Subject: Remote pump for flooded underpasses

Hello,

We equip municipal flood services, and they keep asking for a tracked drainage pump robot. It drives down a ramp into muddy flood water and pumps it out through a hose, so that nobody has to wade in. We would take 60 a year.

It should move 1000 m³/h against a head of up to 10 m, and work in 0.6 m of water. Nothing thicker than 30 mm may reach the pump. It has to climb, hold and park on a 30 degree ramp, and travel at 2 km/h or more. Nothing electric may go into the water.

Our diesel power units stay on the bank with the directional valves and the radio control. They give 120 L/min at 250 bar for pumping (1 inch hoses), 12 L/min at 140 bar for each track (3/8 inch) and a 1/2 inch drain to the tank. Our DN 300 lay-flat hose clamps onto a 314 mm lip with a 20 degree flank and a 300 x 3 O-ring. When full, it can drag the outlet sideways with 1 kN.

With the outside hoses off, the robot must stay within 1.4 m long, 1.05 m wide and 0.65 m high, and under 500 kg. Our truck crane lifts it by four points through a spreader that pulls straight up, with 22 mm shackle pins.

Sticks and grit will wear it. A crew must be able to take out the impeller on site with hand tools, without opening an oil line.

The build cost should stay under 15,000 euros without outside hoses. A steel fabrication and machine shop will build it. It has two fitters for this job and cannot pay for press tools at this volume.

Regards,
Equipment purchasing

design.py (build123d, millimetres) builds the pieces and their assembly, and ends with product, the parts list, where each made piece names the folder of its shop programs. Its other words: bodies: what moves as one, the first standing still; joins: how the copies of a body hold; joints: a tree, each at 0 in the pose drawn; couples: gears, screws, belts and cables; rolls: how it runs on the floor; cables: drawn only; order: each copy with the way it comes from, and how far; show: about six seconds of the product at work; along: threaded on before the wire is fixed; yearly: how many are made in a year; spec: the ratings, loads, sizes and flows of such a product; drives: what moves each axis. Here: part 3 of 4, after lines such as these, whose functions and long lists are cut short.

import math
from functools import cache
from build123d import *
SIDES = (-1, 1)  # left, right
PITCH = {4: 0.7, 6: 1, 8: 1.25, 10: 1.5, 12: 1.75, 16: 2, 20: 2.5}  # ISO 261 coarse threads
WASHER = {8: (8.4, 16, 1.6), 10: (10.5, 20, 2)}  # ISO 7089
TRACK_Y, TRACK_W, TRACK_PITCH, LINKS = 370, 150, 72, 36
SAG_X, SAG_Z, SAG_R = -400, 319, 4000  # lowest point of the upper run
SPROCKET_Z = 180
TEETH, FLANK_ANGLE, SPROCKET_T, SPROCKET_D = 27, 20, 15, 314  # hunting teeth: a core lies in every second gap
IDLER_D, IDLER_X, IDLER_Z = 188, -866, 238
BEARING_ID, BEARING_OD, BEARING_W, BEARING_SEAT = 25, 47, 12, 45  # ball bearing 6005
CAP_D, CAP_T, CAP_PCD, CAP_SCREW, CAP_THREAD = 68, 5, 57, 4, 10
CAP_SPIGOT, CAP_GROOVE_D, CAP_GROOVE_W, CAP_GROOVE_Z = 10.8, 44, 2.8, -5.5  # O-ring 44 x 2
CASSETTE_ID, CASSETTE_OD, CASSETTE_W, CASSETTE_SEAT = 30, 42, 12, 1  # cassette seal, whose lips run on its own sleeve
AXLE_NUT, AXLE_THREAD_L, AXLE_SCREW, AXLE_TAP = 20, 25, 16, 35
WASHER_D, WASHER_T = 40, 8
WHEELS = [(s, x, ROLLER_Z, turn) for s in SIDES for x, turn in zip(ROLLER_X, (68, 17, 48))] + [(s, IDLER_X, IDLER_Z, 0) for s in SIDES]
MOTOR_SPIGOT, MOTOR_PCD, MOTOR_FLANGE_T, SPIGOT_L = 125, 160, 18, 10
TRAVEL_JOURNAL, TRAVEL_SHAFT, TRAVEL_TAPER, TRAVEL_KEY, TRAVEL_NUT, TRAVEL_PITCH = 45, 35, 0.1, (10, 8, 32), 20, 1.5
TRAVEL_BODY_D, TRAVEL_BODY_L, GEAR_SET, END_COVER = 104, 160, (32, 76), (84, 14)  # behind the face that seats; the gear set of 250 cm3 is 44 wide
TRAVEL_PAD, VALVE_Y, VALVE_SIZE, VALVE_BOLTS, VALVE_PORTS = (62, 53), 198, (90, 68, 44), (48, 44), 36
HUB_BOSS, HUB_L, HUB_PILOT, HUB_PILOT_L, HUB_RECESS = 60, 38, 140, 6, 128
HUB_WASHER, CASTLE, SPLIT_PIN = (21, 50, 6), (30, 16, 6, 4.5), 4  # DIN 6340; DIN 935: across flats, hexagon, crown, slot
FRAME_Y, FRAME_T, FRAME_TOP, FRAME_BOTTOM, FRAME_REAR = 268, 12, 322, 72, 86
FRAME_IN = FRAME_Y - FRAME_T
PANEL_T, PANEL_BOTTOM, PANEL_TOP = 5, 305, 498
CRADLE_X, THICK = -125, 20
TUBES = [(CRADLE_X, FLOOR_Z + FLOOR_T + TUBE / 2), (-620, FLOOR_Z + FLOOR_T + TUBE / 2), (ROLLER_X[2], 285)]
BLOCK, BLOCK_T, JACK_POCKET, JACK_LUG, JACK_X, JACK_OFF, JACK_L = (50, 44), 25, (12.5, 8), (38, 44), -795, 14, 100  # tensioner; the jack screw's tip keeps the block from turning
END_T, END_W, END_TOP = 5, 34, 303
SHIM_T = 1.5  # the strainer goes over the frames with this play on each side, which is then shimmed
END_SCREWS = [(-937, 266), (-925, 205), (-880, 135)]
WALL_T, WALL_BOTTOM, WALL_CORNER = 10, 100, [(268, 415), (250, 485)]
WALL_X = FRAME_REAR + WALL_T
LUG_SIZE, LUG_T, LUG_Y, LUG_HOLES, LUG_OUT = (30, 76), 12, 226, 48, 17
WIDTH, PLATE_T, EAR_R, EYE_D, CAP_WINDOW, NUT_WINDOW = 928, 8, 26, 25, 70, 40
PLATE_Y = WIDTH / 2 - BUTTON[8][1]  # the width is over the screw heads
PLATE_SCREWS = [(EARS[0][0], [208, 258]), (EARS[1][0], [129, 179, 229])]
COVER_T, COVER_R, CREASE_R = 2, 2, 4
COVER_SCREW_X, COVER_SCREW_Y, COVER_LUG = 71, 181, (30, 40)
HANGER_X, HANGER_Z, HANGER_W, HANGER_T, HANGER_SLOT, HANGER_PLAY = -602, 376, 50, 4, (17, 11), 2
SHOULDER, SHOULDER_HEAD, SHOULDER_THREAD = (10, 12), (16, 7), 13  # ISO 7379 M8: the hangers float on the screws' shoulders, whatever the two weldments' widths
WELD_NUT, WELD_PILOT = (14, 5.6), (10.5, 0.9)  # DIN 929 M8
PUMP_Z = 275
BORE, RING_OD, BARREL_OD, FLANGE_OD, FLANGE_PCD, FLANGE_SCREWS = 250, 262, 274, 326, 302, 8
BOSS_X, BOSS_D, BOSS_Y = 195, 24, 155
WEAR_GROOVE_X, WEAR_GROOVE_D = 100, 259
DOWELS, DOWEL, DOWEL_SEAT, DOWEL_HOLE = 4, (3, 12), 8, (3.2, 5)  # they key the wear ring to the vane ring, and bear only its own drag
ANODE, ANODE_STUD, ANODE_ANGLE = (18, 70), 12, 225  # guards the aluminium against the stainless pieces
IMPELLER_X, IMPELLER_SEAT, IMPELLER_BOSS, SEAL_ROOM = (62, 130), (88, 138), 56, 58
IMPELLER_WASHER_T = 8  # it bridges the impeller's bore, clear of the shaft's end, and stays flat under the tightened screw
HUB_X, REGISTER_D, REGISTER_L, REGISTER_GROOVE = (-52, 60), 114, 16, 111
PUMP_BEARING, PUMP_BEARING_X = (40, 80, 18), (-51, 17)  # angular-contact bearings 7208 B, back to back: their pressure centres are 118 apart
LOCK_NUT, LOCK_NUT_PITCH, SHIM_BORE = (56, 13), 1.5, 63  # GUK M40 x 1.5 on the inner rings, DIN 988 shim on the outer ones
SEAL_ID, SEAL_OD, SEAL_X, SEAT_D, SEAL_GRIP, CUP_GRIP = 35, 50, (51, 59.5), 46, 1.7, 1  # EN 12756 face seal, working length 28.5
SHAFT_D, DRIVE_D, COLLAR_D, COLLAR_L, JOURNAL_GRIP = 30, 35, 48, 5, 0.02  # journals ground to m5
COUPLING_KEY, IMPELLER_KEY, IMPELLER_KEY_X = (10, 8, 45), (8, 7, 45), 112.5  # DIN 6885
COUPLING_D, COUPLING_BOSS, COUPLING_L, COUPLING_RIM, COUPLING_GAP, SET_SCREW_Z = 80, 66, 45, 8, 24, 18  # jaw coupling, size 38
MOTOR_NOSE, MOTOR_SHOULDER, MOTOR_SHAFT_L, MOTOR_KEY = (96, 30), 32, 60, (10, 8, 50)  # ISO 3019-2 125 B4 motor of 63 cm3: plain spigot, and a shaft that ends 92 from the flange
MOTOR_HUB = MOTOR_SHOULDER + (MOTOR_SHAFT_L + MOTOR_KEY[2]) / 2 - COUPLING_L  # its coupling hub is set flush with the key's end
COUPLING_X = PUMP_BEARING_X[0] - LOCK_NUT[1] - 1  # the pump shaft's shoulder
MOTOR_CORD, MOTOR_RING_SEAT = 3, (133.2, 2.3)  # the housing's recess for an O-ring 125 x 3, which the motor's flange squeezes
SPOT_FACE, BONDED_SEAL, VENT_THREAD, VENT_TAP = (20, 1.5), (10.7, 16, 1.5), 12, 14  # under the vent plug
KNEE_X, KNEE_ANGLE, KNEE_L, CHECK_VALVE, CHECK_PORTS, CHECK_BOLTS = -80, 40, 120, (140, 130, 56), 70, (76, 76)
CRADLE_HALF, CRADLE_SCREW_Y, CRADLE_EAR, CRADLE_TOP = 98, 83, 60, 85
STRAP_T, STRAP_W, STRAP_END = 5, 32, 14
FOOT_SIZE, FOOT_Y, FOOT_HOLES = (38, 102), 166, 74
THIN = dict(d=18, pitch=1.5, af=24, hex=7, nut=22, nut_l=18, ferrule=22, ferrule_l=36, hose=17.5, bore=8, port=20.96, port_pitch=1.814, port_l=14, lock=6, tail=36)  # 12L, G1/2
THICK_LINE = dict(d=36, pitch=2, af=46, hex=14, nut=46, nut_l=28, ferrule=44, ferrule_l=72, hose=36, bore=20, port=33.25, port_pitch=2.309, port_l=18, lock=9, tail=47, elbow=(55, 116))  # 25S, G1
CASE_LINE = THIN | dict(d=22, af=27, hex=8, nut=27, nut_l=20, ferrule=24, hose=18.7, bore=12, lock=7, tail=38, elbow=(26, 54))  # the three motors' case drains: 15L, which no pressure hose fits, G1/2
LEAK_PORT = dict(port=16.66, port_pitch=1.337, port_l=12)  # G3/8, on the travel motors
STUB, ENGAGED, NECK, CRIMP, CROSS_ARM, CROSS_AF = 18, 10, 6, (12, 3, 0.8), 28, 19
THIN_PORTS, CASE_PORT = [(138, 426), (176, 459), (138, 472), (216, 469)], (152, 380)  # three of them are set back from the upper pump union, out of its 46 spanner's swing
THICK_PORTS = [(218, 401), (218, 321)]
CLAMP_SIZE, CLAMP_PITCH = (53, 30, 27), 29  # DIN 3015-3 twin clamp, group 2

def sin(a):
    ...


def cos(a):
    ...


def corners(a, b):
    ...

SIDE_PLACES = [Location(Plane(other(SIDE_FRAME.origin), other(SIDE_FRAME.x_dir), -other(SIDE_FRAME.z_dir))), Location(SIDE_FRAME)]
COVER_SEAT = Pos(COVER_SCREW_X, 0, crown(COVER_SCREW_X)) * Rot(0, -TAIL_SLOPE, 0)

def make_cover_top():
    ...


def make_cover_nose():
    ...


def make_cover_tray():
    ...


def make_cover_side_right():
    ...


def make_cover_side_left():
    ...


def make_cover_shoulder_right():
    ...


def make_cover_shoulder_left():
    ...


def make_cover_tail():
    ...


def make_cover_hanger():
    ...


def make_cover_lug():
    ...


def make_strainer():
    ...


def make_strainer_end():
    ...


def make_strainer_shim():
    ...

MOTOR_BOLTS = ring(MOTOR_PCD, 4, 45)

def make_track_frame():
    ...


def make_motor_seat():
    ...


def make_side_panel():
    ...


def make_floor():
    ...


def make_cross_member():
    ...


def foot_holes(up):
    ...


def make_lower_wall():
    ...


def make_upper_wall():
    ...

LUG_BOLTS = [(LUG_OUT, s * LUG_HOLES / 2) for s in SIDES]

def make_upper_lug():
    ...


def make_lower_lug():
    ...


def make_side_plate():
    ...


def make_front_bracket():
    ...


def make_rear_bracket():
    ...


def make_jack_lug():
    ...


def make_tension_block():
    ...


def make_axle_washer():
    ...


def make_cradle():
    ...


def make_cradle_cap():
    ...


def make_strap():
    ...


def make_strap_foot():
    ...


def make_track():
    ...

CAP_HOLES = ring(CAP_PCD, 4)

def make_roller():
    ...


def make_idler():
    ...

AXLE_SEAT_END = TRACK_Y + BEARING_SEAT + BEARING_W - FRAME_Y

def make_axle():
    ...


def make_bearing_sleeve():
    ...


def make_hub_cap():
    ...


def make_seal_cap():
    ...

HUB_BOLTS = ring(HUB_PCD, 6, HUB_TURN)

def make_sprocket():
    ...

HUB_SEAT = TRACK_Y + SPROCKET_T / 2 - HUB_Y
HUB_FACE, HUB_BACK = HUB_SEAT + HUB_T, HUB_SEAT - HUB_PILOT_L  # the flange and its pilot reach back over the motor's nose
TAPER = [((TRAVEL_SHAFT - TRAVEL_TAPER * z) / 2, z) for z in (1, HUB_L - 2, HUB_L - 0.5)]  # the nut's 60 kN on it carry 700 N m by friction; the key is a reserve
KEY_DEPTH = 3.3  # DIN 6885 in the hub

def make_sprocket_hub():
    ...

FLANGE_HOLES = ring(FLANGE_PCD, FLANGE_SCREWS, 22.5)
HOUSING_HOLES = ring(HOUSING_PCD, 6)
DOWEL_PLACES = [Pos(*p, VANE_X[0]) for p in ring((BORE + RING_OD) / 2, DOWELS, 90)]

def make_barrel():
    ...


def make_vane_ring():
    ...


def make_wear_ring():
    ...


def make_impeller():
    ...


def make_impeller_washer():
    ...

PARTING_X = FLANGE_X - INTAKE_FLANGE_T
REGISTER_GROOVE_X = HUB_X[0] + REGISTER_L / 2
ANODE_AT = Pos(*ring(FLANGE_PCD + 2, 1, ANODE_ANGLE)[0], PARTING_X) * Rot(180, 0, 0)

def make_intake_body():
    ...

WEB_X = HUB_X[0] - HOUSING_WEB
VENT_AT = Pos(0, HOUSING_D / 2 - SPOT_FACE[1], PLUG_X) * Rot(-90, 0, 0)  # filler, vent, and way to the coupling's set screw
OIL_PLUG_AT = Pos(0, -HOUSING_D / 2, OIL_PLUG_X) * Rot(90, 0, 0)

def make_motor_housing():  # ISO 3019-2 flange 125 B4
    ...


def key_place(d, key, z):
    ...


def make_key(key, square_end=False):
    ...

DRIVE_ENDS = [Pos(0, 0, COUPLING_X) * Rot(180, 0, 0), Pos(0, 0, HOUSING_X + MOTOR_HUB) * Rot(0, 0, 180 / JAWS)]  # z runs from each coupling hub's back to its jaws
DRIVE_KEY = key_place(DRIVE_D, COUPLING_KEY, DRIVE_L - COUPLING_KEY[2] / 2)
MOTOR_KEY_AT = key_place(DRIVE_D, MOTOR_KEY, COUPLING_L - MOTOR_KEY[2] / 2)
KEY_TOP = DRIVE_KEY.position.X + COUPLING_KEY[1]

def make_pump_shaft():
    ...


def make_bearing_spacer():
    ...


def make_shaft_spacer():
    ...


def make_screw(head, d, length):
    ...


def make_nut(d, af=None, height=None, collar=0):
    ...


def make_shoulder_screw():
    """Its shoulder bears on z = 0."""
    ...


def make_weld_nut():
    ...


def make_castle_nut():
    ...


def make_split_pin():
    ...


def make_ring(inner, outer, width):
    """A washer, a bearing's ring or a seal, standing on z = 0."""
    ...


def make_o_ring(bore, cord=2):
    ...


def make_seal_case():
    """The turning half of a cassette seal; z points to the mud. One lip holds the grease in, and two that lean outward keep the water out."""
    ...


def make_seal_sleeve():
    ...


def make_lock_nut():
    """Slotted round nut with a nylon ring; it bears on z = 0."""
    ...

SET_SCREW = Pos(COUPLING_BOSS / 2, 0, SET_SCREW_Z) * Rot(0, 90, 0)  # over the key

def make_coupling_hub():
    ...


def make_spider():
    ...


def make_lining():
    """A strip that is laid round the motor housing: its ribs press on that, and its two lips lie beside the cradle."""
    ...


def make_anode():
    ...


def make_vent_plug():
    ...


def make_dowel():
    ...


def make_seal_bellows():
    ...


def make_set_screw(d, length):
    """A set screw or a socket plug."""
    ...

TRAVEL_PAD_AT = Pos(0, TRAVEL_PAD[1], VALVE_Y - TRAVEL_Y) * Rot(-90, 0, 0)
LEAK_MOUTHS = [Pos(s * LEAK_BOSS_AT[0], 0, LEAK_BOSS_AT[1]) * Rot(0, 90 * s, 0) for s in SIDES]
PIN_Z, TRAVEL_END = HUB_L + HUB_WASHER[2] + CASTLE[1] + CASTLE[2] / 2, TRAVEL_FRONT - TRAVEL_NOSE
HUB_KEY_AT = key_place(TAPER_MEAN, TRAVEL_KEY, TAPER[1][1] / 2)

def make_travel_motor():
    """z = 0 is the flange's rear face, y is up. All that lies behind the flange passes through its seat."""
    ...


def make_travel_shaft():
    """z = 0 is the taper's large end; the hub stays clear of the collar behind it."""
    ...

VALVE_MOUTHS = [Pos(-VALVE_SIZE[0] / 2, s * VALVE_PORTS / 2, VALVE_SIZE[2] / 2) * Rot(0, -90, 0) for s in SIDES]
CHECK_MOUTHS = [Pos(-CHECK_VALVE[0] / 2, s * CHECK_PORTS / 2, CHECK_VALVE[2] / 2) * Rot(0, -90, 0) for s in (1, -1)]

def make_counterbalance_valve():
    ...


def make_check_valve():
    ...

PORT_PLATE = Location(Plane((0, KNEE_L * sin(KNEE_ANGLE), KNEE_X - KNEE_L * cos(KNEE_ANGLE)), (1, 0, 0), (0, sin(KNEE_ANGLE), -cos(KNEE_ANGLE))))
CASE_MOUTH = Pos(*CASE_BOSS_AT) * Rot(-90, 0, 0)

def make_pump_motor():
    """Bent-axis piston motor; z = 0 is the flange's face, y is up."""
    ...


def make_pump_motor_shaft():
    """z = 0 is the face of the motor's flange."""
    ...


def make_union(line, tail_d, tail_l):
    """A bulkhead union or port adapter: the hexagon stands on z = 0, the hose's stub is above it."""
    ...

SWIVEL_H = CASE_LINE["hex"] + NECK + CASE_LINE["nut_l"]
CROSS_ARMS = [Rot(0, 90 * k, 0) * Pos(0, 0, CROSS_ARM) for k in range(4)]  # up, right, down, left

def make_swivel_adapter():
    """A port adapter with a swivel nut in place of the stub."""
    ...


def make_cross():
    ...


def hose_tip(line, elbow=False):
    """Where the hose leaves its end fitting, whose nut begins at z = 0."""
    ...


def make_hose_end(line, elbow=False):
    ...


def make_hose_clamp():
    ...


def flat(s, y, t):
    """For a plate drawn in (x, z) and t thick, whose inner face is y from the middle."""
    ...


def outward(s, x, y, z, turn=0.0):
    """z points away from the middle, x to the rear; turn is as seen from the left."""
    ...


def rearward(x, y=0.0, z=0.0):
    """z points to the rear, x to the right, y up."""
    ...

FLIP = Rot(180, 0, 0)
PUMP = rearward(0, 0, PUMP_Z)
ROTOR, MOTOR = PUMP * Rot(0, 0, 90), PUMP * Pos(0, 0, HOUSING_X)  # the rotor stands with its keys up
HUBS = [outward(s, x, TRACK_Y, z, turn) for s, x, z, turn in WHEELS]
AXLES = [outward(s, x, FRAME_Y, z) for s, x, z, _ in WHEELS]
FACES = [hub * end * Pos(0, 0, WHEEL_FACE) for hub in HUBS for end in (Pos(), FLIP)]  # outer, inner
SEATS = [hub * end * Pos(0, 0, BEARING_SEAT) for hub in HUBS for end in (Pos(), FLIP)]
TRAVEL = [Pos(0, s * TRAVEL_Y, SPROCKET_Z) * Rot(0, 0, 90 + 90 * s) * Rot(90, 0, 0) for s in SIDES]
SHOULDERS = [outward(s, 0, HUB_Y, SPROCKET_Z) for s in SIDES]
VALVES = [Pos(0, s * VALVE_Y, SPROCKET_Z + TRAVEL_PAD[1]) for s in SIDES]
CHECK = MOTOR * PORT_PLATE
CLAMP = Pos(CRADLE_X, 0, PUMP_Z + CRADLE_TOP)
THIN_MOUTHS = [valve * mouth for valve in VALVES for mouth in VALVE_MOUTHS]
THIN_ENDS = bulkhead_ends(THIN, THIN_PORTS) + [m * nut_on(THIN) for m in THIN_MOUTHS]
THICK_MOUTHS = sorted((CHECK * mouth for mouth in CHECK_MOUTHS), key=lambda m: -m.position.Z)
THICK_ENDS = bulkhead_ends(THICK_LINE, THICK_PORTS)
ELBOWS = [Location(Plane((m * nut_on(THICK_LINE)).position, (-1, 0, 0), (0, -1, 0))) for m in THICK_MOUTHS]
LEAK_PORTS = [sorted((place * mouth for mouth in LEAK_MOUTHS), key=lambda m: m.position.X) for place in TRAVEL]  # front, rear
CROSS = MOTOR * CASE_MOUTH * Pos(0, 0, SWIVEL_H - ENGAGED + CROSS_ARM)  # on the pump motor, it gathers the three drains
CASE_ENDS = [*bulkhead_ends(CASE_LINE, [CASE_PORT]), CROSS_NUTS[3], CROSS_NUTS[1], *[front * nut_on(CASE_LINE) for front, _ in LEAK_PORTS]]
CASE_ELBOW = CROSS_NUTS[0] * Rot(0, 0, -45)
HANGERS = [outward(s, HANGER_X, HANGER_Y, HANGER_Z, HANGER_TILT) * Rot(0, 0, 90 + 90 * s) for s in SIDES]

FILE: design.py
LUG_SEATS = [Pos(WALL_X + x, s * LUG_Y + y, PUMP_Z + LUG_T) for s in SIDES for x, y in LUG_BOLTS]
HUB_SEATS = [place * Pos(*p, HUB_FACE) for place in SHOULDERS for p in HUB_BOLTS]
FOOT_SEATS = [rearward(WALL_X + WALL_T, *p) for up in SIDES for p in foot_holes(up)]
STRAP_SEATS = [outward(s, BOSS_X, BOSS_Y + STRAP_T, PUMP_Z) for s in SIDES]
JACK_TIP = IDLER_X + BLOCK[0] / 2 - JACK_POCKET[1] - 0.45  # on the cone at the pocket's floor


def on_washer(d):
    return Pos(0, 0, WASHER[d][2])


if __name__ == "__main__":
    frame, panel, side_plate, member = make_track_frame(), make_side_panel(), make_side_plate(), make_cross_member()
    front_bracket, rear_bracket, jack_lug, block, axle_washer = make_front_bracket(), make_rear_bracket(), make_jack_lug(), make_tension_block(), make_axle_washer()
    upper_lug, lower_lug, cover_lug, hanger, strainer_end, shim = make_upper_lug(), make_lower_lug(), make_cover_lug(), make_cover_hanger(), make_strainer_end(), make_strainer_shim()
    track, roller, idler, axle, sleeve, hub_cap, seal_cap = make_track(), make_roller(), make_idler(), make_axle(), make_bearing_sleeve(), make_hub_cap(), make_seal_cap()
    sprocket, sprocket_hub, motor_seat, travel_motor, travel_shaft, valve = make_sprocket(), make_sprocket_hub(), make_motor_seat(), make_travel_motor(), make_travel_shaft(), make_counterbalance_valve()
    strap, strap_foot, seal_case, seal_sleeve, castle_nut, split_pin = make_strap(), make_strap_foot(), make_seal_case(), make_seal_sleeve(), make_castle_nut(), make_split_pin()
    travel_key, coupling_hub, set_screw, dowel, weld_nut = make_key(TRAVEL_KEY), make_coupling_hub(), make_set_screw(8, 12), make_dowel(), make_weld_nut()
    thin_union, thin_adapter, thin_end = make_union(THIN, THIN["d"], THIN["tail"]), make_union(THIN, THIN["port"], THIN["port_l"]), make_hose_end(THIN)
    thick_union, thick_adapter = make_union(THICK_LINE, THICK_LINE["d"], THICK_LINE["tail"]), make_union(THICK_LINE, THICK_LINE["port"], THICK_LINE["port_l"])
    thick_end, elbow, case_end = make_hose_end(THICK_LINE), make_hose_end(THICK_LINE, True), make_hose_end(CASE_LINE)
    leak_adapter, leak_plug = make_union(CASE_LINE, LEAK_PORT["port"], LEAK_PORT["port_l"]), make_set_screw(LEAK_PORT["port"], 10)
    assembly = Compound(children=[
        *[flat(s, FRAME_IN, FRAME_T) * frame for s in SIDES],  # Track frame
        *[outward(s, 0, FRAME_Y, SPROCKET_Z) * motor_seat for s in SIDES],  # Motor seat
        *[flat(s, FRAME_Y, PANEL_T) * panel for s in SIDES],  # Side panel
        Location() * make_floor(),  # Floor-1
        *[outward(1, x, 0, z) * member for x, z in TUBES],  # Cross member
        rearward(FRAME_REAR) * make_lower_wall(),  # Lower wall-1
        rearward(FRAME_REAR) * make_upper_wall(),  # Upper wall-1
        *[Pos(WALL_X, s * LUG_Y, PUMP_Z - LUG_T) * lower_lug for s in SIDES],  # Lower lug
        *[Pos(WALL_X, s * LUG_Y, PUMP_Z) * upper_lug for s in SIDES],  # Upper lug
        *[place * make_ring(*WASHER[8]) for place in LUG_SEATS],  # Lug washer
        *[place * on_washer(8) * make_screw("ISO4017", 8, 25) for place in LUG_SEATS],  # Lug bolt
        *[COVER_SEAT * Pos(0, s * COVER_SCREW_Y, -WALL_T) * cover_lug for s in SIDES],  # Cover lug
        *[outward(s, HANGER_X, FRAME_Y, HANGER_Z) * FLIP * weld_nut for s in SIDES],  # Weld nut
        *[rearward(PLATE_SCREWS[0][0], s * FRAME_Y, sum(PLATE_SCREWS[0][1]) / 2) * Rot(0, 0, 90 - 90 * s) * front_bracket for s in SIDES],  # Front bracket
        *[rearward(PLATE_SCREWS[1][0], s * FRAME_Y, sum(PLATE_SCREWS[1][1]) / 3) * Rot(0, 0, 90 - 90 * s) * rear_bracket for s in SIDES],  # Rear bracket
        *[flat(s, PLATE_Y - PLATE_T, PLATE_T) * side_plate for s in SIDES],  # Side plate
        *[outward(s, x, PLATE_Y, z) * make_screw("ISO7380", 8, 25) for s in SIDES for x, column in PLATE_SCREWS for z in column],  # Plate screw
        Location() * make_strainer(),  # Strainer-1
        *[flat(s, FRAME_Y + SHIM_T, END_T) * strainer_end for s in SIDES],  # Strainer end
        *[flat(s, FRAME_Y, SHIM_T) * shim for s in SIDES],  # Strainer shim
        *[outward(s, x, FRAME_Y + SHIM_T + END_T, z) * make_screw("ISO4017", 8, 16) for s in SIDES for x, z in END_SCREWS],  # Strainer bolt
        Location() * make_cover_top(),  # Cover top-1
        Location() * make_cover_nose(),  # Cover nose-1
        Location() * make_cover_tray(),  # Cover tray-1
        Location() * make_cover_tail(),  # Cover tail-1
        SIDE_PLACES[0] * make_cover_side_left(),  # Cover side left-1
        SIDE_PLACES[1] * make_cover_side_right(),  # Cover side right-1
        Location() * make_cover_shoulder_left(),  # Cover shoulder left-1
        Location() * make_cover_shoulder_right(),  # Cover shoulder right-1
        *[place * hanger for place in HANGERS],  # Cover hanger
        *[COVER_SEAT * Pos(0, s * COVER_SCREW_Y, COVER_T) * make_screw("ISO7380", 8, 12) for s in SIDES],  # Cover screw
        *[outward(s, HANGER_X, FRAME_Y + WELD_PILOT[1], HANGER_Z) * make_shoulder_screw() for s in SIDES],  # Hanger screw
        *[Pos(0, s * TRACK_Y, 0) * Rot(90, 0, 0) * track for s in SIDES],  # Track
        *[place * roller for place in HUBS[:6]],  # Roller
        *[place * idler for place in HUBS[6:]],  # Idler
        *[place * axle for place in AXLES],  # Axle
        *[place * sleeve for place in HUBS],  # Bearing sleeve
        *[place * make_ring(BEARING_ID, 32, BEARING_W) for place in SEATS],  # Wheel bearing inner
        *[place * make_ring(32.4, BEARING_OD, BEARING_W) for place in SEATS],  # Wheel bearing outer
        *[place * Pos(0, 0, AXLE_SEAT_END) * make_nut(AXLE_NUT, collar=6) for place in AXLES],  # Axle nut
        *[place * hub_cap for place in FACES[::2]],  # Hub cap
        *[place * seal_cap for place in FACES[1::2]],  # Seal cap
        *[place * Pos(0, 0, CASSETTE_SEAT) * seal_case for place in FACES[1::2]],  # Wheel seal case
        *[place * Pos(0, 0, CASSETTE_SEAT) * seal_sleeve for place in FACES[1::2]],  # Wheel seal sleeve
        *[place * Pos(0, 0, CAP_GROOVE_Z) * make_o_ring(CAP_GROOVE_D) for place in FACES],  # Cap ring
        *[place * Pos(*p, CAP_T) * make_screw("ISO7380", CAP_SCREW, 12) for place in FACES for p in CAP_HOLES],  # Cap screw
        *[place * FLIP * Pos(0, 0, FRAME_T) * axle_washer for place in AXLES[:6]],  # Axle washer
        *[place * FLIP * Pos(0, 0, FRAME_T + WASHER_T) * make_screw("ISO4762", AXLE_SCREW, 40) for place in AXLES[:6]],  # Axle screw
        *[place * FLIP * Pos(0, 0, FRAME_T) * block for place in AXLES[6:]],  # Tension block
        *[place * FLIP * Pos(0, 0, FRAME_T + BLOCK_T) * make_screw("ISO4762", AXLE_SCREW, 55) for place in AXLES[6:]],  # Idler screw
        *[rearward(JACK_X, s * FRAME_IN, IDLER_Z) * Rot(0, 0, 90 + 90 * s) * jack_lug for s in SIDES],  # Jack lug
        *[rearward(JACK_TIP + JACK_L, s * (FRAME_IN - JACK_OFF), IDLER_Z) * make_screw("ISO4017", 12, JACK_L) for s in SIDES],  # Jack screw
        *[rearward(JACK_X + THICK, s * (FRAME_IN - JACK_OFF), IDLER_Z) * make_nut(12) for s in SIDES],  # Jack nut
        *[place * travel_motor for place in TRAVEL],  # Travel motor
        *[place * travel_shaft for place in SHOULDERS],  # Travel motor shaft
        *[place * Pos(*p, MOTOR_FLANGE_T) * make_screw("ISO4762", 12, 35) for place in TRAVEL for p in MOTOR_BOLTS],  # Travel motor screw
        *[place * HUB_KEY_AT * travel_key for place in SHOULDERS],  # Hub key
        *[place * sprocket_hub for place in SHOULDERS],  # Sprocket hub
        *[outward(s, 0, TRACK_Y, SPROCKET_Z) * sprocket for s in SIDES],  # Sprocket
        *[place * make_ring(*WASHER[10]) for place in HUB_SEATS],  # Sprocket washer
        *[place * on_washer(10) * make_screw("ISO4017", 10, 55) for place in HUB_SEATS],  # Sprocket bolt
        *[place * Pos(*p, HUB_SEAT - SPROCKET_T) * FLIP * make_nut(10, collar=3) for place in SHOULDERS for p in HUB_BOLTS],  # Sprocket nut
        *[place * Pos(0, 0, HUB_L) * make_ring(*HUB_WASHER) for place in SHOULDERS],  # Hub washer
        *[place * Pos(0, 0, HUB_L + HUB_WASHER[2]) * castle_nut for place in SHOULDERS],  # Castle nut
        *[place * Pos(0, 0, PIN_Z) * split_pin for place in SHOULDERS],  # Split pin
        *[place * valve for place in VALVES],  # Counterbalance valve
        *[place * Pos(*p, VALVE_SIZE[2]) * make_screw("ISO4762", 8, 55) for place in VALVES for p in corners(*VALVE_BOLTS)],  # Valve screw
        PUMP * make_barrel(),  # Barrel-1
        PUMP * make_vane_ring(),  # Vane ring-1
        PUMP * make_wear_ring(),  # Wear ring-1
        PUMP * Pos(0, 0, WEAR_GROOVE_X) * make_o_ring(WEAR_GROOVE_D),  # Wear ring seal-1
        *[PUMP * place * Pos(0, 0, -DOWEL_SEAT) * dowel for place in DOWEL_PLACES],  # Ring dowel
        PUMP * make_intake_body(),  # Intake body-1
        PUMP * ANODE_AT * make_anode(),  # Anode-1
        *[PUMP * Pos(*p, PARTING_X) * FLIP * make_screw("ISO4762", 8, 25) for p in FLANGE_HOLES],  # Flange screw
        ROTOR * make_pump_shaft(),  # Pump shaft-1
        *[PUMP * Pos(0, 0, x) * make_ring(PUMP_BEARING[0], 56, PUMP_BEARING[2]) for x in PUMP_BEARING_X],  # Pump bearing inner
        *[PUMP * Pos(0, 0, x) * make_ring(56.2, *PUMP_BEARING[1:]) for x in PUMP_BEARING_X],  # Pump bearing outer
        PUMP * make_bearing_spacer(),  # Bearing spacer-1
        PUMP * make_shaft_spacer(),  # Shaft spacer-1
        PUMP * Pos(0, 0, PUMP_BEARING_X[0]) * FLIP * make_lock_nut(),  # Bearing nut-1
        PUMP * Pos(0, 0, HUB_X[0]) * make_ring(SHIM_BORE, PUMP_BEARING[1] - 0.2, PUMP_BEARING_X[0] - HUB_X[0]),  # Bearing shim-1
        PUMP * Pos(0, 0, SEAL_X[0]) * make_ring(SEAL_ID + 2, SEAT_D, SEAL_X[1] - SEAL_X[0]),  # Face seal seat-1
        PUMP * Pos(0, 0, SEAL_X[0]) * make_ring(SEAT_D, SEAL_OD + CUP_GRIP, HUB_X[1] - SEAL_X[0] - 1),  # Face seal cup-1
        PUMP * Pos(0, 0, SEAL_X[1]) * make_seal_bellows(),  # Face seal bellows-1
        ROTOR * make_impeller(),  # Impeller-1
        PUMP * Pos(0, 0, IMPELLER_SEAT[1]) * make_impeller_washer(),  # Impeller washer-1
        PUMP * Pos(0, 0, IMPELLER_SEAT[1] + IMPELLER_WASHER_T) * make_screw("ISO4762", 12, 30),  # Impeller screw-1
        ROTOR * key_place(SHAFT_D, IMPELLER_KEY, IMPELLER_KEY_X) * make_key(IMPELLER_KEY),  # Impeller key-1
        ROTOR * DRIVE_ENDS[0] * DRIVE_KEY * make_key(COUPLING_KEY, True),  # Coupling key-1
        ROTOR * DRIVE_ENDS[1] * MOTOR_KEY_AT * make_key(MOTOR_KEY),  # Motor key-1
        *[ROTOR * place * coupling_hub for place in DRIVE_ENDS],  # Coupling hub
        PUMP * Pos(0, 0, COUPLING_X - COUPLING_L - COUPLING_GAP / 2) * make_spider(),  # Coupling spider-1
        *[ROTOR * place * SET_SCREW * Pos(0, 0, KEY_TOP + 12 - COUPLING_BOSS / 2) * set_screw for place in DRIVE_ENDS],  # Set screw
        PUMP * make_motor_housing(),  # Motor housing-1
        PUMP * Pos(0, 0, REGISTER_GROOVE_X) * make_o_ring(REGISTER_GROOVE),  # Housing ring-1
        *[PUMP * Pos(*p, WEB_X) * FLIP * make_screw("ISO4762", 8, 60) for p in HOUSING_HOLES],  # Housing screw
        PUMP * OIL_PLUG_AT * make_set_screw(10, 8),  # Oil plug-1
        PUMP * VENT_AT * make_ring(*BONDED_SEAL),  # Vent seal-1
        PUMP * VENT_AT * Pos(0, 0, BONDED_SEAL[2]) * make_vent_plug(),  # Vent plug-1
        MOTOR * make_pump_motor(),  # Pump motor-1
        ROTOR * DRIVE_ENDS[1] * Pos(0, 0, -MOTOR_HUB) * make_pump_motor_shaft(),  # Pump motor shaft-1
        MOTOR * Pos(0, 0, MOTOR_RING_SEAT[1] / 2) * make_o_ring(MOTOR_SPIGOT, MOTOR_CORD),  # Motor ring-1
        *[MOTOR * Pos(*p, -MOTOR_FLANGE_T) * FLIP * make_screw("ISO4762", 12, 40) for p in MOTOR_BOLTS],  # Pump motor screw
        CHECK * make_check_valve(),  # Run-down valve-1
        *[CHECK * Pos(*p, CHECK_VALVE[2]) * make_screw("ISO4762", 8, 70) for p in corners(*CHECK_BOLTS)],  # Run-down valve screw
        rearward(CRADLE_X, 0, PUMP_Z) * make_cradle(),  # Cradle-1
        rearward(CRADLE_X, 0, PUMP_Z) * make_cradle_cap(),  # Cradle cap-1
        PUMP * Pos(0, 0, CRADLE_X) * make_lining(),  # Cradle lining-1
        *[Pos(CRADLE_X, s * CRADLE_SCREW_Y, PUMP_Z + CRADLE_EAR) * make_screw("ISO4762", 10, 80) for s in SIDES],  # Cradle screw
        *[outward(s, BOSS_X, BOSS_Y, PUMP_Z) * strap for s in SIDES],  # Strap
        *[rearward(WALL_X, s * FOOT_Y, PUMP_Z) * strap_foot for s in SIDES],  # Strap foot
        *[place * make_ring(*WASHER[10]) for place in FOOT_SEATS],  # Foot washer
        *[place * on_washer(10) * make_screw("ISO4017", 10, 25) for place in FOOT_SEATS],  # Foot bolt
        *[place * make_ring(*WASHER[10]) for place in STRAP_SEATS],  # Strap washer
        *[place * on_washer(10) * make_screw("ISO4017", 10, 35) for place in STRAP_SEATS],  # Keying bolt
        *[rearward(WALL_X, *p) * thin_union for p in THIN_PORTS],  # Travel union
        *[rearward(FRAME_REAR, *p) * FLIP * make_nut(THIN["d"], THIN["af"], THIN["lock"]) for p in THIN_PORTS],  # Travel union nut
        *[place * thin_adapter for place in THIN_MOUTHS],  # Travel adapter
        *[place * thin_end for place in THIN_ENDS],  # Travel hose end
        *[rearward(WALL_X, *p) * thick_union for p in THICK_PORTS],  # Pump union
        *[rearward(FRAME_REAR, *p) * FLIP * make_nut(THICK_LINE["d"], THICK_LINE["af"], THICK_LINE["lock"]) for p in THICK_PORTS],  # Pump union nut
        *[place * thick_adapter for place in THICK_MOUTHS],  # Pump adapter
        *[place * thick_end for place in THICK_ENDS],  # Pump hose end
        *[place * elbow for place in ELBOWS],  # Pump hose elbow
        rearward(WALL_X, *CASE_PORT) * make_union(CASE_LINE, CASE_LINE["d"], CASE_LINE["tail"]),  # Drain union-1
        rearward(FRAME_REAR, *CASE_PORT) * FLIP * make_nut(CASE_LINE["d"], CASE_LINE["af"], CASE_LINE["lock"]),  # Drain union nut-1
        MOTOR * CASE_MOUTH * make_swivel_adapter(),  # Drain adapter-1
        CROSS * make_cross(),  # Drain cross-1
        *[front * leak_adapter for front, _ in LEAK_PORTS],  # Travel drain adapter
        *[rear * leak_plug for _, rear in LEAK_PORTS],  # Travel drain plug
        *[place * case_end for place in CASE_ENDS],  # Drain hose end
        CASE_ELBOW * make_hose_end(CASE_LINE, True),  # Drain hose elbow-1
        CLAMP * make_hose_clamp(),  # Hose clamp-1
        CLAMP * Pos(0, 0, CLAMP_SIZE[2]) * make_screw("ISO4762", 8, 40),  # Clamp screw-1
    ])


# ---------------------------------------------------------------- product

def copies(name, *numbers):
    return [f"{name}-{n}" for n in numbers]


def run(name, first, count):
    return copies(name, *range(first, first + count))


def made(folder, material, finish, **more):
    return {"folder": folder, "material": material, "finish": finish, **more}


def bought(name, finish="zinc steel", material="steel", **more):
    return {"bought": name, "finish": finish, "material": material, **more}


def thread(male, d, pitch, start, end):
    return {"male": male, "d": d, "pitch": pitch, "from": list(start), "to": list(end)}


def bored(d, pitch, places, depth):
    """Female threads that go depth down from each place."""
    return [thread(False, d, pitch, p.position, (p * Pos(0, 0, -depth)).position) for p in places]


def union_threads(line, d, pitch, length):
    return [thread(True, d, pitch, (0, 0, 0), (0, 0, -length)), thread(True, line["d"], line["pitch"], (0, 0, line["hex"]), (0, 0, line["hex"] + STUB))]


def nut_thread(line, length):
    return [thread(False, line["d"], line["pitch"], (0, 0, 0), (0, 0, length))]


def put(names, way=None, travel=60, **more):
    return {"put": [names] if isinstance(names, str) else names, **({"from": list(way), "travel": travel} if way else {}), **more}


def way_of(place):
    return [round(v, 4) for v in Plane(place).z_dir]


def hose(line, start, stops, end=None):
    """From a hose end through stops to another hose end, or out onto the floor. A stop is (x, y, z), and may go on with the hose's direction there."""
    chain = [start.position] + [Vector(p[:3]) for p in stops] + [end.position if end else None]
    ways = [Vector(stop[3:]) if stop[3:] else Vector((p - a).X, (p - a).Y) if b is None else (b - p).normalized() + (p - a).normalized() for stop, a, p, b in zip(stops, chain, chain[1:], chain[2:])]
    points = [["chassis", list(start.position), way_of(start)]] + [["chassis", list(p), list(way.normalized())] for p, way in zip(chain[1:], ways)]
    return {"d": line["hose"], "finish": "black rubber", "through": points + ([["chassis", list(end.position), way_of(end * FLIP)]] if end else [])}


def looped(k):
    """An inner pump hose: it runs along the right wall and turns back to its elbow in a half circle, which takes up its length's tolerance and its shortening under pressure."""
    start, end = THICK_TIPS[2 + k], ELBOWS[k] * hose_tip(THICK_LINE, True)
    (x, far, z), r = end.position, (start.position.Y - end.position.Y) / 2
    return hose(THICK_LINE, start, [(x - r * sin(a), far + r + r * cos(a), z, -cos(a), -sin(a), 0) for a in range(0, 180, 45)], end)


def clamped(side):
    """The stops on each side of the hose clamp, in its rear or its front bore."""
    return [(CRADLE_X + side * CLAMP_PITCH / 2, s * (CLAMP_SIZE[1] / 2 + 5), CLAMP_Z, 0, -1, 0) for s in (1, -1)]


S235, S355, STAINLESS = "mild steel S235", "structural steel S355", "stainless steel 304"
RED, YELLOW, BLACK, GREY = "#ee3524 paint", "#fbe910 paint", "#1c1d1f paint", "#2c2e2e paint"
TOP, BOTTOM, FRONT, REAR = (0, 0, 1), (0, 0, -1), (-1, 0, 0), (1, 0, 0)
TRAVEL_MOTOR = ("orbital hydraulic wheel motor 250 cm3, 140 bar, 12 L/min, 400 N m, with a spring-applied disc brake of 600 N m that oil releases, "
                "taper shaft 35 on two tapered roller bearings with shaft seal and dirt seal, two case drain ports G3/8")
PUMP_MOTOR = "bent-axis hydraulic piston motor 63 cm3, 400 bar, ISO 3019-2 125 B4, keyed shaft 35 x 60, case drain port G1/2"
WHEEL_SEAL = "cassette mud seal 30 x 42 x 12, three NBR lips on a polished stainless sleeve with a rubber-lined bore, grease-filled"
PUMP_BEARINGS, FACE_SEAL = "angular-contact ball bearing 7208 B, 40 x 80 x 18, universally matched for light preload", "mechanical face seal MG1-35, silicon carbide, NBR bellows"
WHEEL_NAMES = [f"{side} {place} roller" for side in ("left", "right") for place in ("rear", "middle", "front")] + ["left idler", "right idler"]
WHEEL_COPIES = run("Roller", 1, 6) + run("Idler", 1, 2)
TRACK_SIDES = [(1, -1, "left"), (2, 1, "right")]
COVER = ["Cover top-1", "Cover nose-1", "Cover tray-1", "Cover tail-1", "Cover side left-1", "Cover side right-1", "Cover shoulder left-1", "Cover shoulder right-1"]
THIN_TIPS, THICK_TIPS, CASE_TIPS = [[p * hose_tip(line) for p in ends] for line, ends in ((THIN, THIN_ENDS), (THICK_LINE, THICK_ENDS), (CASE_LINE, CASE_ENDS))]
CLAMP_Z = CLAMP.position.Z + CLAMP_SIZE[2] / 2


def wheel_steps(k):
    """Builds wheel k (from 1) on its axle."""
    s, x = WHEELS[k - 1][:2]
    out, back = (0, s, 0), (0, -s, 0)
    from_above = [[0, -90 * s, 0], [0, 0, 90 * (k < 7) - 30 * (k > 6)], [SAG_X - x, 0, 0], [0, 0, 400]]
    bearing = lambda n: [f"Wheel bearing inner-{n}", f"Wheel bearing outer-{n}"]
    return [{"group": f"seal cap {k}", "steps": [put(f"Seal cap-{k}"), put([f"Wheel seal case-{k}", f"Wheel seal sleeve-{k}"], back, 30), put(f"Cap ring-{2 * k}", out, 20)]},
            {"group": f"hub cap {k}", "steps": [put(f"Hub cap-{k}"), put(f"Cap ring-{2 * k - 1}", back, 20)]},
            {"group": f"wheel {k}", "steps": [put(WHEEL_COPIES[k - 1]), put(bearing(2 * k), back, 40), put(f"Bearing sleeve-{k}", out, 130), put(bearing(2 * k - 1), out, 40),
                                              put(f"@seal cap {k}", back, 30), put(run("Cap screw", 8 * k - 3, 4), back, 25), put(f"Axle-{k}", back, 200), put(f"Axle nut-{k}", out, 40),
                                              put(f"@hub cap {k}", out, 30), put(run("Cap screw", 8 * k - 7, 4), out, 25)]},
            put(f"@wheel {k}", out, 40),
            put(f"Axle washer-{k}" if k < 7 else f"Tension block-{k - 6}", path=from_above), put(f"Axle screw-{k}" if k < 7 else f"Idler screw-{k - 6}", path=from_above)]


def travel_steps(n, s):
    out = (0, s, 0)
    return [{"group": f"travel motor {n}", "steps": [put([f"Travel motor-{n}", f"Travel motor shaft-{n}"]), put(f"Hub key-{n}", REAR, 20), put(f"Travel drain plug-{n}", REAR, 20)]},
            put(f"@travel motor {n}", out, TRAVEL_BODY_L + 10), put(run("Travel motor screw", 4 * n - 3, 4), out, 45), put(f"Travel drain adapter-{n}", FRONT, 20),
            {"group": f"valve {n}", "steps": [put(f"Counterbalance valve-{n}"), put(run("Travel adapter", 2 * n - 1, 2), FRONT, 25)]},
            put(f"@valve {n}", TOP, 300), put(run("Valve screw", 4 * n - 3, 4), TOP, 70),
            {"group": f"sprocket {n}", "steps": [put(f"Sprocket hub-{n}"), put(f"Sprocket-{n}", (0, -s, 0), 40), put(run("Sprocket washer", 6 * n - 5, 6), out, 20),
                                                 put(run("Sprocket bolt", 6 * n - 5, 6), out, 70), put(run("Sprocket nut", 6 * n - 5, 6), (0, -s, 0), 25)]},
            put(f"@sprocket {n}", out, 120), put(f"Hub washer-{n}", out, 40), put(f"Castle nut-{n}", out, 40), put(f"Split pin-{n}", (0, 0, -s), 60)]


cage_steps = [put("Floor-1"), put(run("Cross member", 1, 2), TOP), put("Track frame-1", (0, -1, 0)), put("Cross member-3", TOP), put("Track frame-2", (0, 1, 0)), put("Cradle-1", TOP), put("Lower wall-1", REAR),
              put(run("Lower lug", 1, 2), REAR), put(run("Jack lug", 1, 2), TOP, 140),
              *[put(f"{name}-{n}", (0, s * out, 0), 30) for name, out in (("Motor seat", 1), ("Front bracket", 1), ("Rear bracket", 1), ("Side panel", 1), ("Weld nut", -1)) for n, s, _ in TRACK_SIDES]]

pump_steps = [put("Intake body-1"), put(["Face seal seat-1", "Face seal cup-1"], REAR, 30), put("@pump shaft", FRONT, 240), put("Face seal bellows-1", REAR, 90), put("Impeller key-1", TOP, 20), put("Impeller-1", REAR, 90),
              put("Impeller washer-1", REAR, 20), put("Impeller screw-1", REAR, 45), put("Bearing shim-1", FRONT, 70), put("Coupling key-1", TOP, 20), put("Housing ring-1", FRONT, 110), put("Motor housing-1", FRONT, 130),
              put(run("Housing screw", 1, 6), FRONT, 200), put("Coupling hub-1", FRONT, 170), put("Set screw-1", TOP, 60), put("Coupling spider-1", FRONT, 120),
              put("Barrel-1", REAR, 100), put(run("Flange screw", 1, FLANGE_SCREWS), FRONT, 45), put("Anode-1", FRONT, 25),
              put("@pump motor", FRONT, 120), *[put(copies("Pump motor screw", *pair), path=[[-50, 0, 0], [0, 150 * s, 0]]) for pair, s in (((1, 4), 1), ((2, 3), -1))],
              put("Oil plug-1", BOTTOM, 20), put("Vent seal-1", TOP, 20), put("Vent plug-1", TOP, 20), put("Drain adapter-1", TOP, 25), put("Drain cross-1", TOP, 25),
              put("@run-down valve", way_of(CHECK), 30), put(run("Run-down valve screw", 1, 4), way_of(CHECK), 85), put("Cradle lining-1", in_place="wound")]

product = {
    "name": "Tracked drainage pump robot",
    "yearly": 60,
    "pieces": {
        "Track frame": made("track_frame", S355, BLACK),
        "Side panel": made("side_panel", S235, BLACK),
        "Floor": made("floor", S355, BLACK),
        "Cross member": made("cross_member", S235, BLACK),
        "Lower wall": made("lower_wall", S235, BLACK),
        "Upper wall": made("upper_wall", S235, BLACK),
        "Lower lug": made("lower_lug", S235, BLACK),
        "Upper lug": made("upper_lug", S235, BLACK),
        "Cover lug": made("cover_lug", S235, BLACK),
        "Front bracket": made("front_bracket", S355, BLACK),
        "Rear bracket": made("rear_bracket", S355, BLACK),
        "Jack lug": made("jack_lug", S355, BLACK, threads=bored(12, PITCH[12], [Pos(JACK_OFF, 0, THICK)], THICK)),
        "Cradle": made("cradle", S355, BLACK),
        "Cradle cap": made("cradle_cap", S355, BLACK),
        "Side plate": made("side_plate", S355, YELLOW),
        "Strainer": made("strainer", S235, BLACK),
        "Strainer end": made("strainer_end", S235, BLACK),
        "Strainer shim": made("strainer_shim", STAINLESS, "stainless steel"),
        **{c[:-2]: made(c[:-2].lower().replace(" ", "_"), "steel DC01", RED) for c in COVER},
        "Cover hanger": made("cover_hanger", S235, RED),
        "Roller": made("roller", "steel C45", GREY),
        "Idler": made("idler", "steel C45", GREY),
        "Axle": made("axle", "alloy steel 42CrMo4", "zinc steel"),
        "Bearing sleeve": made("bearing_sleeve", S235, "blackened steel"),
        "Hub cap": made("hub_cap", S235, GREY),
        "Seal cap": made("seal_cap", S235, GREY),
        "Axle washer": made("axle_washer", S355, "zinc steel"),
        "Tension block": made("tension_block", S355, BLACK),
        "Sprocket": made("sprocket", "steel C45", BLACK),
        "Sprocket hub": made("sprocket_hub", "steel C45", BLACK),
        "Barrel": made("barrel", STAINLESS, BLACK, inside="stainless steel"),
        "Vane ring": made("vane_ring", STAINLESS, "stainless steel"),
        "Wear ring": made("wear_ring", STAINLESS, "stainless steel"),
        "Impeller": made("impeller", STAINLESS, "stainless steel"),  # also balanced to G6.3
        "Impeller washer": made("impeller_washer", STAINLESS, "stainless steel"),
        "Intake body": made("intake_body", "aluminium A356", BLACK),
        "Motor housing": made("motor_housing", "aluminium 6061-T6", "black anodised aluminium"),
        "Pump shaft": made("pump_shaft", "stainless steel 316", "stainless steel"),
        "Bearing spacer": made("bearing_spacer", S235, "blackened steel"),
        "Shaft spacer": made("shaft_spacer", S235, "blackened steel"),
        "Strap": made("strap", S355, BLACK),
        "Strap foot": made("strap_foot", S235, BLACK),
        "Motor seat": made("motor_seat", S355, BLACK),
        "Track": bought("endless rubber track belt 150 x 72 x 36 with steel cores", "#353535 rubber", "rubber", grams=21000),
        "Travel motor": bought(TRAVEL_MOTOR, BLACK, "cast iron", grams=14500, threads=bored(8, PITCH[8], [TRAVEL_PAD_AT * Pos(*p) for p in corners(*VALVE_BOLTS)], 15)
                               + bored(LEAK_PORT["port"], LEAK_PORT["port_pitch"], LEAK_MOUTHS, LEAK_PORT["port_l"] + 1)),
        "Travel motor shaft": bought(TRAVEL_MOTOR, "steel", grams=1400, threads=[thread(True, TRAVEL_NUT, TRAVEL_PITCH, (0, 0, TAPER[1][1]), (0, 0, TRAVEL_END))]),
        "Counterbalance valve": bought("double counterbalance and relief valve block G1/2 with brake-release shuttle, 140 bar, epoxy painted", BLACK, grams=1700, threads=bored(THIN["port"], THIN["port_pitch"], VALVE_MOUTHS, THIN["port_l"] + 1)),
        "Pump motor": bought(PUMP_MOTOR, BLACK, "cast iron", grams=17000, threads=bored(8, PITCH[8], [PORT_PLATE * Pos(*p) for p in corners(*CHECK_BOLTS)], 18)
                             + bored(THIN["port"], THIN["port_pitch"], [CASE_MOUTH], THIN["port_l"] + 1)),
        "Pump motor shaft": bought(PUMP_MOTOR, "steel", grams=1000),
        "Run-down valve": bought("anti-cavitation check valve block G1, 350 bar, epoxy painted", BLACK, grams=6500, threads=bored(THICK_LINE["port"], THICK_LINE["port_pitch"], CHECK_MOUTHS, THICK_LINE["port_l"] + 1)),
        "Wheel bearing inner": {"bought": "BEARING 6005"},  # the hubs are packed with grease
        "Wheel bearing outer": {"bought": "BEARING 6005"},
        "Pump bearing inner": bought(PUMP_BEARINGS, "steel", grams=140),  # behind the face seal; their room, which the coupling shares, is three quarters full of oil
        "Pump bearing outer": bought(PUMP_BEARINGS, "steel", grams=230),
        "Face seal seat": bought(FACE_SEAL, "dark grey plastic", "ceramic", grams=30),
        "Face seal cup": bought(FACE_SEAL, "black rubber", "rubber NBR", grams=4),
        "Face seal bellows": bought(FACE_SEAL, "stainless steel", "rubber NBR", grams=70),
        "Wheel seal case": bought(WHEEL_SEAL, "black rubber", "rubber NBR", grams=16),
        "Wheel seal sleeve": bought(WHEEL_SEAL, "stainless steel", "rubber NBR", grams=22),
        "Bearing nut": bought("self-locking bearing nut GUK M40 x 1.5", threads=[thread(False, PUMP_BEARING[0], LOCK_NUT_PITCH, (0, 0, 0), (0, 0, LOCK_NUT[1]))]),
        "Bearing shim": bought("shim ring DIN 988 63 x 80 x 1", "steel"),  # picked at assembly, so that the housing clamps the outer rings
        "Coupling hub": bought("jaw coupling hub ROTEX 38, steel, bore 35 H7 with a DIN 6885 keyway", "blackened steel", threads=bored(8, PITCH[8], [SET_SCREW], (COUPLING_BOSS - DRIVE_D) / 2 - KEY_DEPTH)),
        "Coupling spider": bought("jaw coupling spider ROTEX 38, oil-proof polyurethane 98 Shore A, 325 N m, takes 0.28 of offset", "purple plastic", "TPU", grams=55),
        "Cradle lining": bought("ribbed clamp lining profile for 20 mm, 6.5 thick, EPDM 45 Shore A", "black rubber", "rubber EPDM"),
        "Anode": bought("zinc rod anode 18 x 70 on an M8 hexagon stud", material="zinc", threads=[thread(True, 8, PITCH[8], (0, 0, 0), (0, 0, -ANODE_STUD))]),
        "Cap ring": {"bought": f"ORING {CAP_GROOVE_D}x2"},
        "Wear ring seal": {"bought": f"ORING {WEAR_GROOVE_D}x2"},
        "Housing ring": {"bought": f"ORING {REGISTER_GROOVE}x2"},
        "Motor ring": {"bought": f"ORING {MOTOR_SPIGOT}x{MOTOR_CORD}"},
        "Hub key": bought("parallel key DIN 6885 A 10 x 8 x 32", "steel"),
        "Motor key": bought("parallel key DIN 6885 A 10 x 8 x 50", "steel"),
        "Coupling key": bought("parallel key DIN 6885 AB 10 x 8 x 45", "steel"),
        "Impeller key": bought("parallel key DIN 6885 A 8 x 7 x 45", "stainless steel", "stainless steel"),
        "Hub washer": bought("thick washer DIN 6340, 21 x 50 x 6, hardened and tempered to 350 HV", "blackened steel"),
        "Castle nut": bought("castle nut DIN 935 M20 x 1.5, class 8", "blackened steel", threads=[thread(False, TRAVEL_NUT, TRAVEL_PITCH, (0, 0, 0), (0, 0, CASTLE[1] + CASTLE[2]))]),
        "Split pin": bought("split pin ISO 1234 4 x 40", set=True),
        "Weld nut": bought("weld nut DIN 929 M8", BLACK, threads=[thread(False, 8, PITCH[8], (0, 0, -WELD_PILOT[1]), (0, 0, WELD_NUT[1]))]),
        "Hanger screw": bought("shoulder screw ISO 7379 10 x 12, M8, stainless", "stainless steel", "stainless steel", threads=[thread(True, 8, PITCH[8], (0, 0, 0), (0, 0, -SHOULDER_THREAD))]),
        "Oil plug": bought("socket plug DIN 906 M10 x 1, stainless", "stainless steel", "stainless steel", threads=[thread(True, 10, 1, (0, 0, 0), (0, 0, -8))]),
        "Vent plug": bought("submersible vent plug M10 x 1 with check valve, opens at 0.3 bar, stainless", "stainless steel", "stainless steel", threads=[thread(True, 10, 1, (0, 0, 0), (0, 0, -VENT_THREAD))]),
        "Vent seal": bought("bonded sealing washer M10, 10.7 x 16 x 1.5, stainless with an NBR lip", "stainless steel", "stainless steel"),
        "Hose clamp": bought("twin hose clamp DIN 3015-3, 18 mm", "#1f6b3a plastic", "PP", grams=60),
        "Travel union": bought("bulkhead union ISO 8434-1 12L", threads=union_threads(THIN, THIN["d"], THIN["pitch"], THIN["tail"])),
        "Travel union nut": bought("bulkhead lock nut M18 x 1.5", threads=nut_thread(THIN, THIN["lock"])),
        "Travel adapter": bought("stud adapter ISO 8434-1 12L, G1/2", threads=union_threads(THIN, THIN["port"], THIN["port_pitch"], THIN["port_l"])),
        "Drain union": bought("bulkhead union ISO 8434-1 15L", threads=union_threads(CASE_LINE, CASE_LINE["d"], CASE_LINE["pitch"], CASE_LINE["tail"])),
        "Drain union nut": bought("bulkhead lock nut M22 x 1.5", threads=nut_thread(CASE_LINE, CASE_LINE["lock"])),
        "Drain adapter": bought("swivel stud adapter ISO 8434-1 15L, G1/2", threads=union_threads(CASE_LINE, CASE_LINE["port"], CASE_LINE["port_pitch"], CASE_LINE["port_l"])[:1]
                                + bored(CASE_LINE["d"], CASE_LINE["pitch"], [Pos(0, 0, SWIVEL_H)], ENGAGED)),
        "Drain cross": bought("union cross ISO 8434-1 15L", threads=[t | {"male": True} for t in bored(CASE_LINE["d"], CASE_LINE["pitch"], CROSS_ARMS, ENGAGED + 2)]),
        "Travel drain adapter": bought("stud adapter ISO 8434-1 15L, G3/8", threads=union_threads(CASE_LINE, *LEAK_PORT.values())),
        "Travel drain plug": bought("socket plug DIN 906 R3/8", threads=[thread(True, LEAK_PORT["port"], LEAK_PORT["port_pitch"], (0, 0, 0), (0, 0, -10))]),
        "Drain hose end": bought("crimped hose end DKOL 15L on 1/2 inch return hose EN 854 1TE, 16 bar, bend radius 65", threads=nut_thread(CASE_LINE, ENGAGED)),
        "Drain hose elbow": bought("crimped 90 degree hose end DKOL 15L on 1/2 inch return hose EN 854 1TE", threads=nut_thread(CASE_LINE, ENGAGED)),
        "Travel hose end": bought("crimped hose end DKOL 12L on 3/8 inch compact hose, 280 bar, bend radius 65", threads=nut_thread(THIN, ENGAGED)),
        "Pump union": bought("bulkhead union ISO 8434-1 25S", threads=union_threads(THICK_LINE, THICK_LINE["d"], THICK_LINE["pitch"], THICK_LINE["tail"])),
        "Pump union nut": bought("bulkhead lock nut M36 x 2", threads=nut_thread(THICK_LINE, THICK_LINE["lock"])),
        "Pump adapter": bought("stud adapter ISO 8434-1 25S, G1", threads=union_threads(THICK_LINE, THICK_LINE["port"], THICK_LINE["port_pitch"], THICK_LINE["port_l"])),
        "Pump hose end": bought("crimped hose end DKOS 25S on 1 inch compact spiral hose, 350 bar, bend radius 165", threads=nut_thread(THICK_LINE, ENGAGED)),
        "Pump hose elbow": bought("crimped long 90 degree hose end DKOS 25S on 1 inch compact spiral hose", threads=nut_thread(THICK_LINE, ENGAGED)),
        # Stainless screws are A4-70 and zinc ones 8.8. All that have no lock nut or split pin are set with medium thread locker, which also seals the holes through the barrel
        **{name: {"bought": size, "finish": "stainless steel"} for name, size in {
            "Lug bolt": "ISO4017 M8x25", "Plate screw": "ISO7380 M8x25", "Strainer bolt": "ISO4017 M8x16", "Cover screw": "ISO7380 M8x12", "Cap screw": "ISO7380 M4x12",
            "Jack screw": f"ISO4017 M12x{JACK_L}", "Jack nut": "ISO4032 M12", "Flange screw": "ISO4762 M8x25", "Impeller screw": "ISO4762 M12x30", "Housing screw": "ISO4762 M8x60",
            "Cradle screw": "ISO4762 M10x80", "Foot bolt": "ISO4017 M10x25", "Keying bolt": "ISO4017 M10x35", "Clamp screw": "ISO4762 M8x40",
            "Set screw": "ISO4026 M8x12", "Ring dowel": f"ISO2338 {DOWEL[0]}x{DOWEL[1]}", "Lug washer": "ISO7089 M8", "Foot washer": "ISO7089 M10", "Strap washer": "ISO7089 M10"}.items()},
        **{name: {"bought": size, "finish": "zinc steel"} for name, size in {
            "Axle nut": "ISO7040 M20", "Axle screw": "ISO4762 M16x40", "Idler screw": "ISO4762 M16x55", "Travel motor screw": "ISO4762 M12x35", "Sprocket bolt": "ISO4017 M10x55", "Sprocket nut": "ISO7040 M10",
            "Pump motor screw": "ISO4762 M12x40", "Valve screw": "ISO4762 M8x55", "Run-down valve screw": "ISO4762 M8x70", "Sprocket washer": "ISO7089 M10"}.items()},
    },
    "bodies": {
        "chassis": [],
        **{f"{side} sprocket": [f"{name}-{n}" for name in ("Travel motor shaft", "Hub key", "Sprocket hub", "Sprocket", "Hub washer", "Castle nut", "Split pin")]
           + [copy for name in ("bolt", "washer", "nut") for copy in run(f"Sprocket {name}", 6 * n - 5, 6)] for n, _, side in TRACK_SIDES},
        **{name: [WHEEL_COPIES[k - 1], f"Hub cap-{k}", f"Seal cap-{k}", f"Wheel seal case-{k}", *run("Wheel bearing outer", 2 * k - 1, 2), *run("Cap ring", 2 * k - 1, 2), *run("Cap screw", 8 * k - 7, 8)] for k, name in enumerate(WHEEL_NAMES, 1)},
        "pump rotor": ["Pump shaft-1", "Impeller-1", "Impeller washer-1", "Impeller screw-1", "Impeller key-1", "Face seal bellows-1", "Shaft spacer-1", "Bearing nut-1", "Coupling spider-1", "Pump motor shaft-1",
                       "Coupling key-1", "Motor key-1", *[f"{name}-{n}" for name in ("Pump bearing inner", "Coupling hub", "Set screw") for n in (1, 2)]],
    },
    "joins": [
        # cage: MIG fillets, with cradle and lower wall on one mandrel; the floor and the cover lugs are welded from below, clear of the axle washers and the cover
        *[[f"Track frame-{n}", part, "weld"] for n in (1, 2) for part in ("Floor-1", "Lower wall-1", *run("Cross member", 1, 3), *[f"{name}-{n}" for name in ("Side panel", "Motor seat", "Front bracket", "Rear bracket", "Jack lug")])],
        ["Cradle-1", "Cross member-1", "weld"], ["Floor-1", "Cross member-1", "weld"], ["Floor-1", "Cross member-2", "weld"],
        *[[a, b, "weld"] for n in (1, 2) for a, b in (("Lower wall-1", f"Lower lug-{n}"), ("Upper wall-1", f"Upper lug-{n}"), ("Upper wall-1", f"Cover lug-{n}"), (f"Side panel-{n}", f"Weld nut-{n}"),
                                                      ("Strainer-1", f"Strainer end-{n}"), (f"Strap-{n}", f"Strap foot-{n}"), ("Cover top-1", f"Cover hanger-{n}"))],
        *[["Cover top-1", part, "weld"] for part in COVER[1:]], ["Cover nose-1", "Cover tray-1", "weld"],
        *[[a, b, "weld"] for side in ("left", "right") for a, b in (("Cover nose-1", f"Cover side {side}-1"), (f"Cover side {side}-1", f"Cover shoulder {side}-1"), ("Cover tail-1", f"Cover shoulder {side}-1"))],
        *[[WHEEL_COPIES[(n - 1) // 2], f"Wheel bearing outer-{n}", "press"] for n in range(1, 17)],
        *[[f"{seat}-{k}", f"Wheel seal {half}-{k}", "press"] for seat, half in (("Seal cap", "case"), ("Axle", "sleeve")) for k in range(1, 9)],
        *[["Wear ring-1", dowel, "press"] for dowel in run("Ring dowel", 1, DOWELS)],
        *[["Pump shaft-1", part, "press"] for part in ("Pump bearing inner-1", "Pump bearing inner-2", "Face seal bellows-1")],
        ["Intake body-1", "Face seal cup-1", "press"],
    ],
    "joints": [
        *[{"name": f"{side} drive", "type": "hinge", "on": "chassis", "moves": f"{side} sprocket", "at": [0, s * TRACK_Y, SPROCKET_Z], "axis": [0, -1, 0]} for _, s, side in TRACK_SIDES],
        *[{"name": name, "type": "hinge", "on": "chassis", "moves": name, "at": [x, s * TRACK_Y, z], "axis": [0, -1, 0]} for name, (s, x, z, _) in zip(WHEEL_NAMES, WHEELS)],
        {"name": "impeller", "type": "hinge", "on": "chassis", "moves": "pump rotor", "at": [IMPELLER_SEAT[0], 0, PUMP_Z], "axis": [1, 0, 0]},  # driven the positive way only
    ],
    "couples": [{"follows": name, "drive": f"{side} drive", "between": [wheel_copy, f"Sprocket-{n}"], "belt": f"Track-{n}"}
                for name, wheel_copy in zip(WHEEL_NAMES, WHEEL_COPIES) for n, _, side in TRACK_SIDES if name.startswith(side)],
    # Travel: 250 cm3 gives 400 N m at 120 bar and 470 at the relief valve's 140; 30 degrees of slope ask 180. 11 L/min turn it at 41 rpm, which at 972 mm a turn is 2.4 km/h.
    # The counterbalance valve slows it downhill, and its shuttle releases the brake while either line is under pressure. Parked, the two brakes hold 1200 N m; 30 degrees of slope ask 310.
    # Pump: 63 cm3 gives 225 N m at 250 bar, and 120 L/min turn it at 1820 rpm. The blades then meet 1000 m3/h edge on and lift it 7 m with 145 N m; at 10 m, 850 m3/h are left and take 165 N m.
    # Their tips run at 23.7 m/s and need 9.1 m of suction head at full flow; 0.5 m of water over the floor gives 10.3, less 0.5 for strainer, mouth and struts.
    "drives": [*[{"joint": f"{side} drive", "by": [f"Travel motor-{n}", f"Travel motor shaft-{n}"], "rated": 400, "peak": 470, "speed": 247, "brake": True} for n, _, side in TRACK_SIDES],
               {"joint": "impeller", "by": ["Pump motor-1", "Pump motor shaft-1"], "rated": 225, "peak": 235, "speed": 10920}],
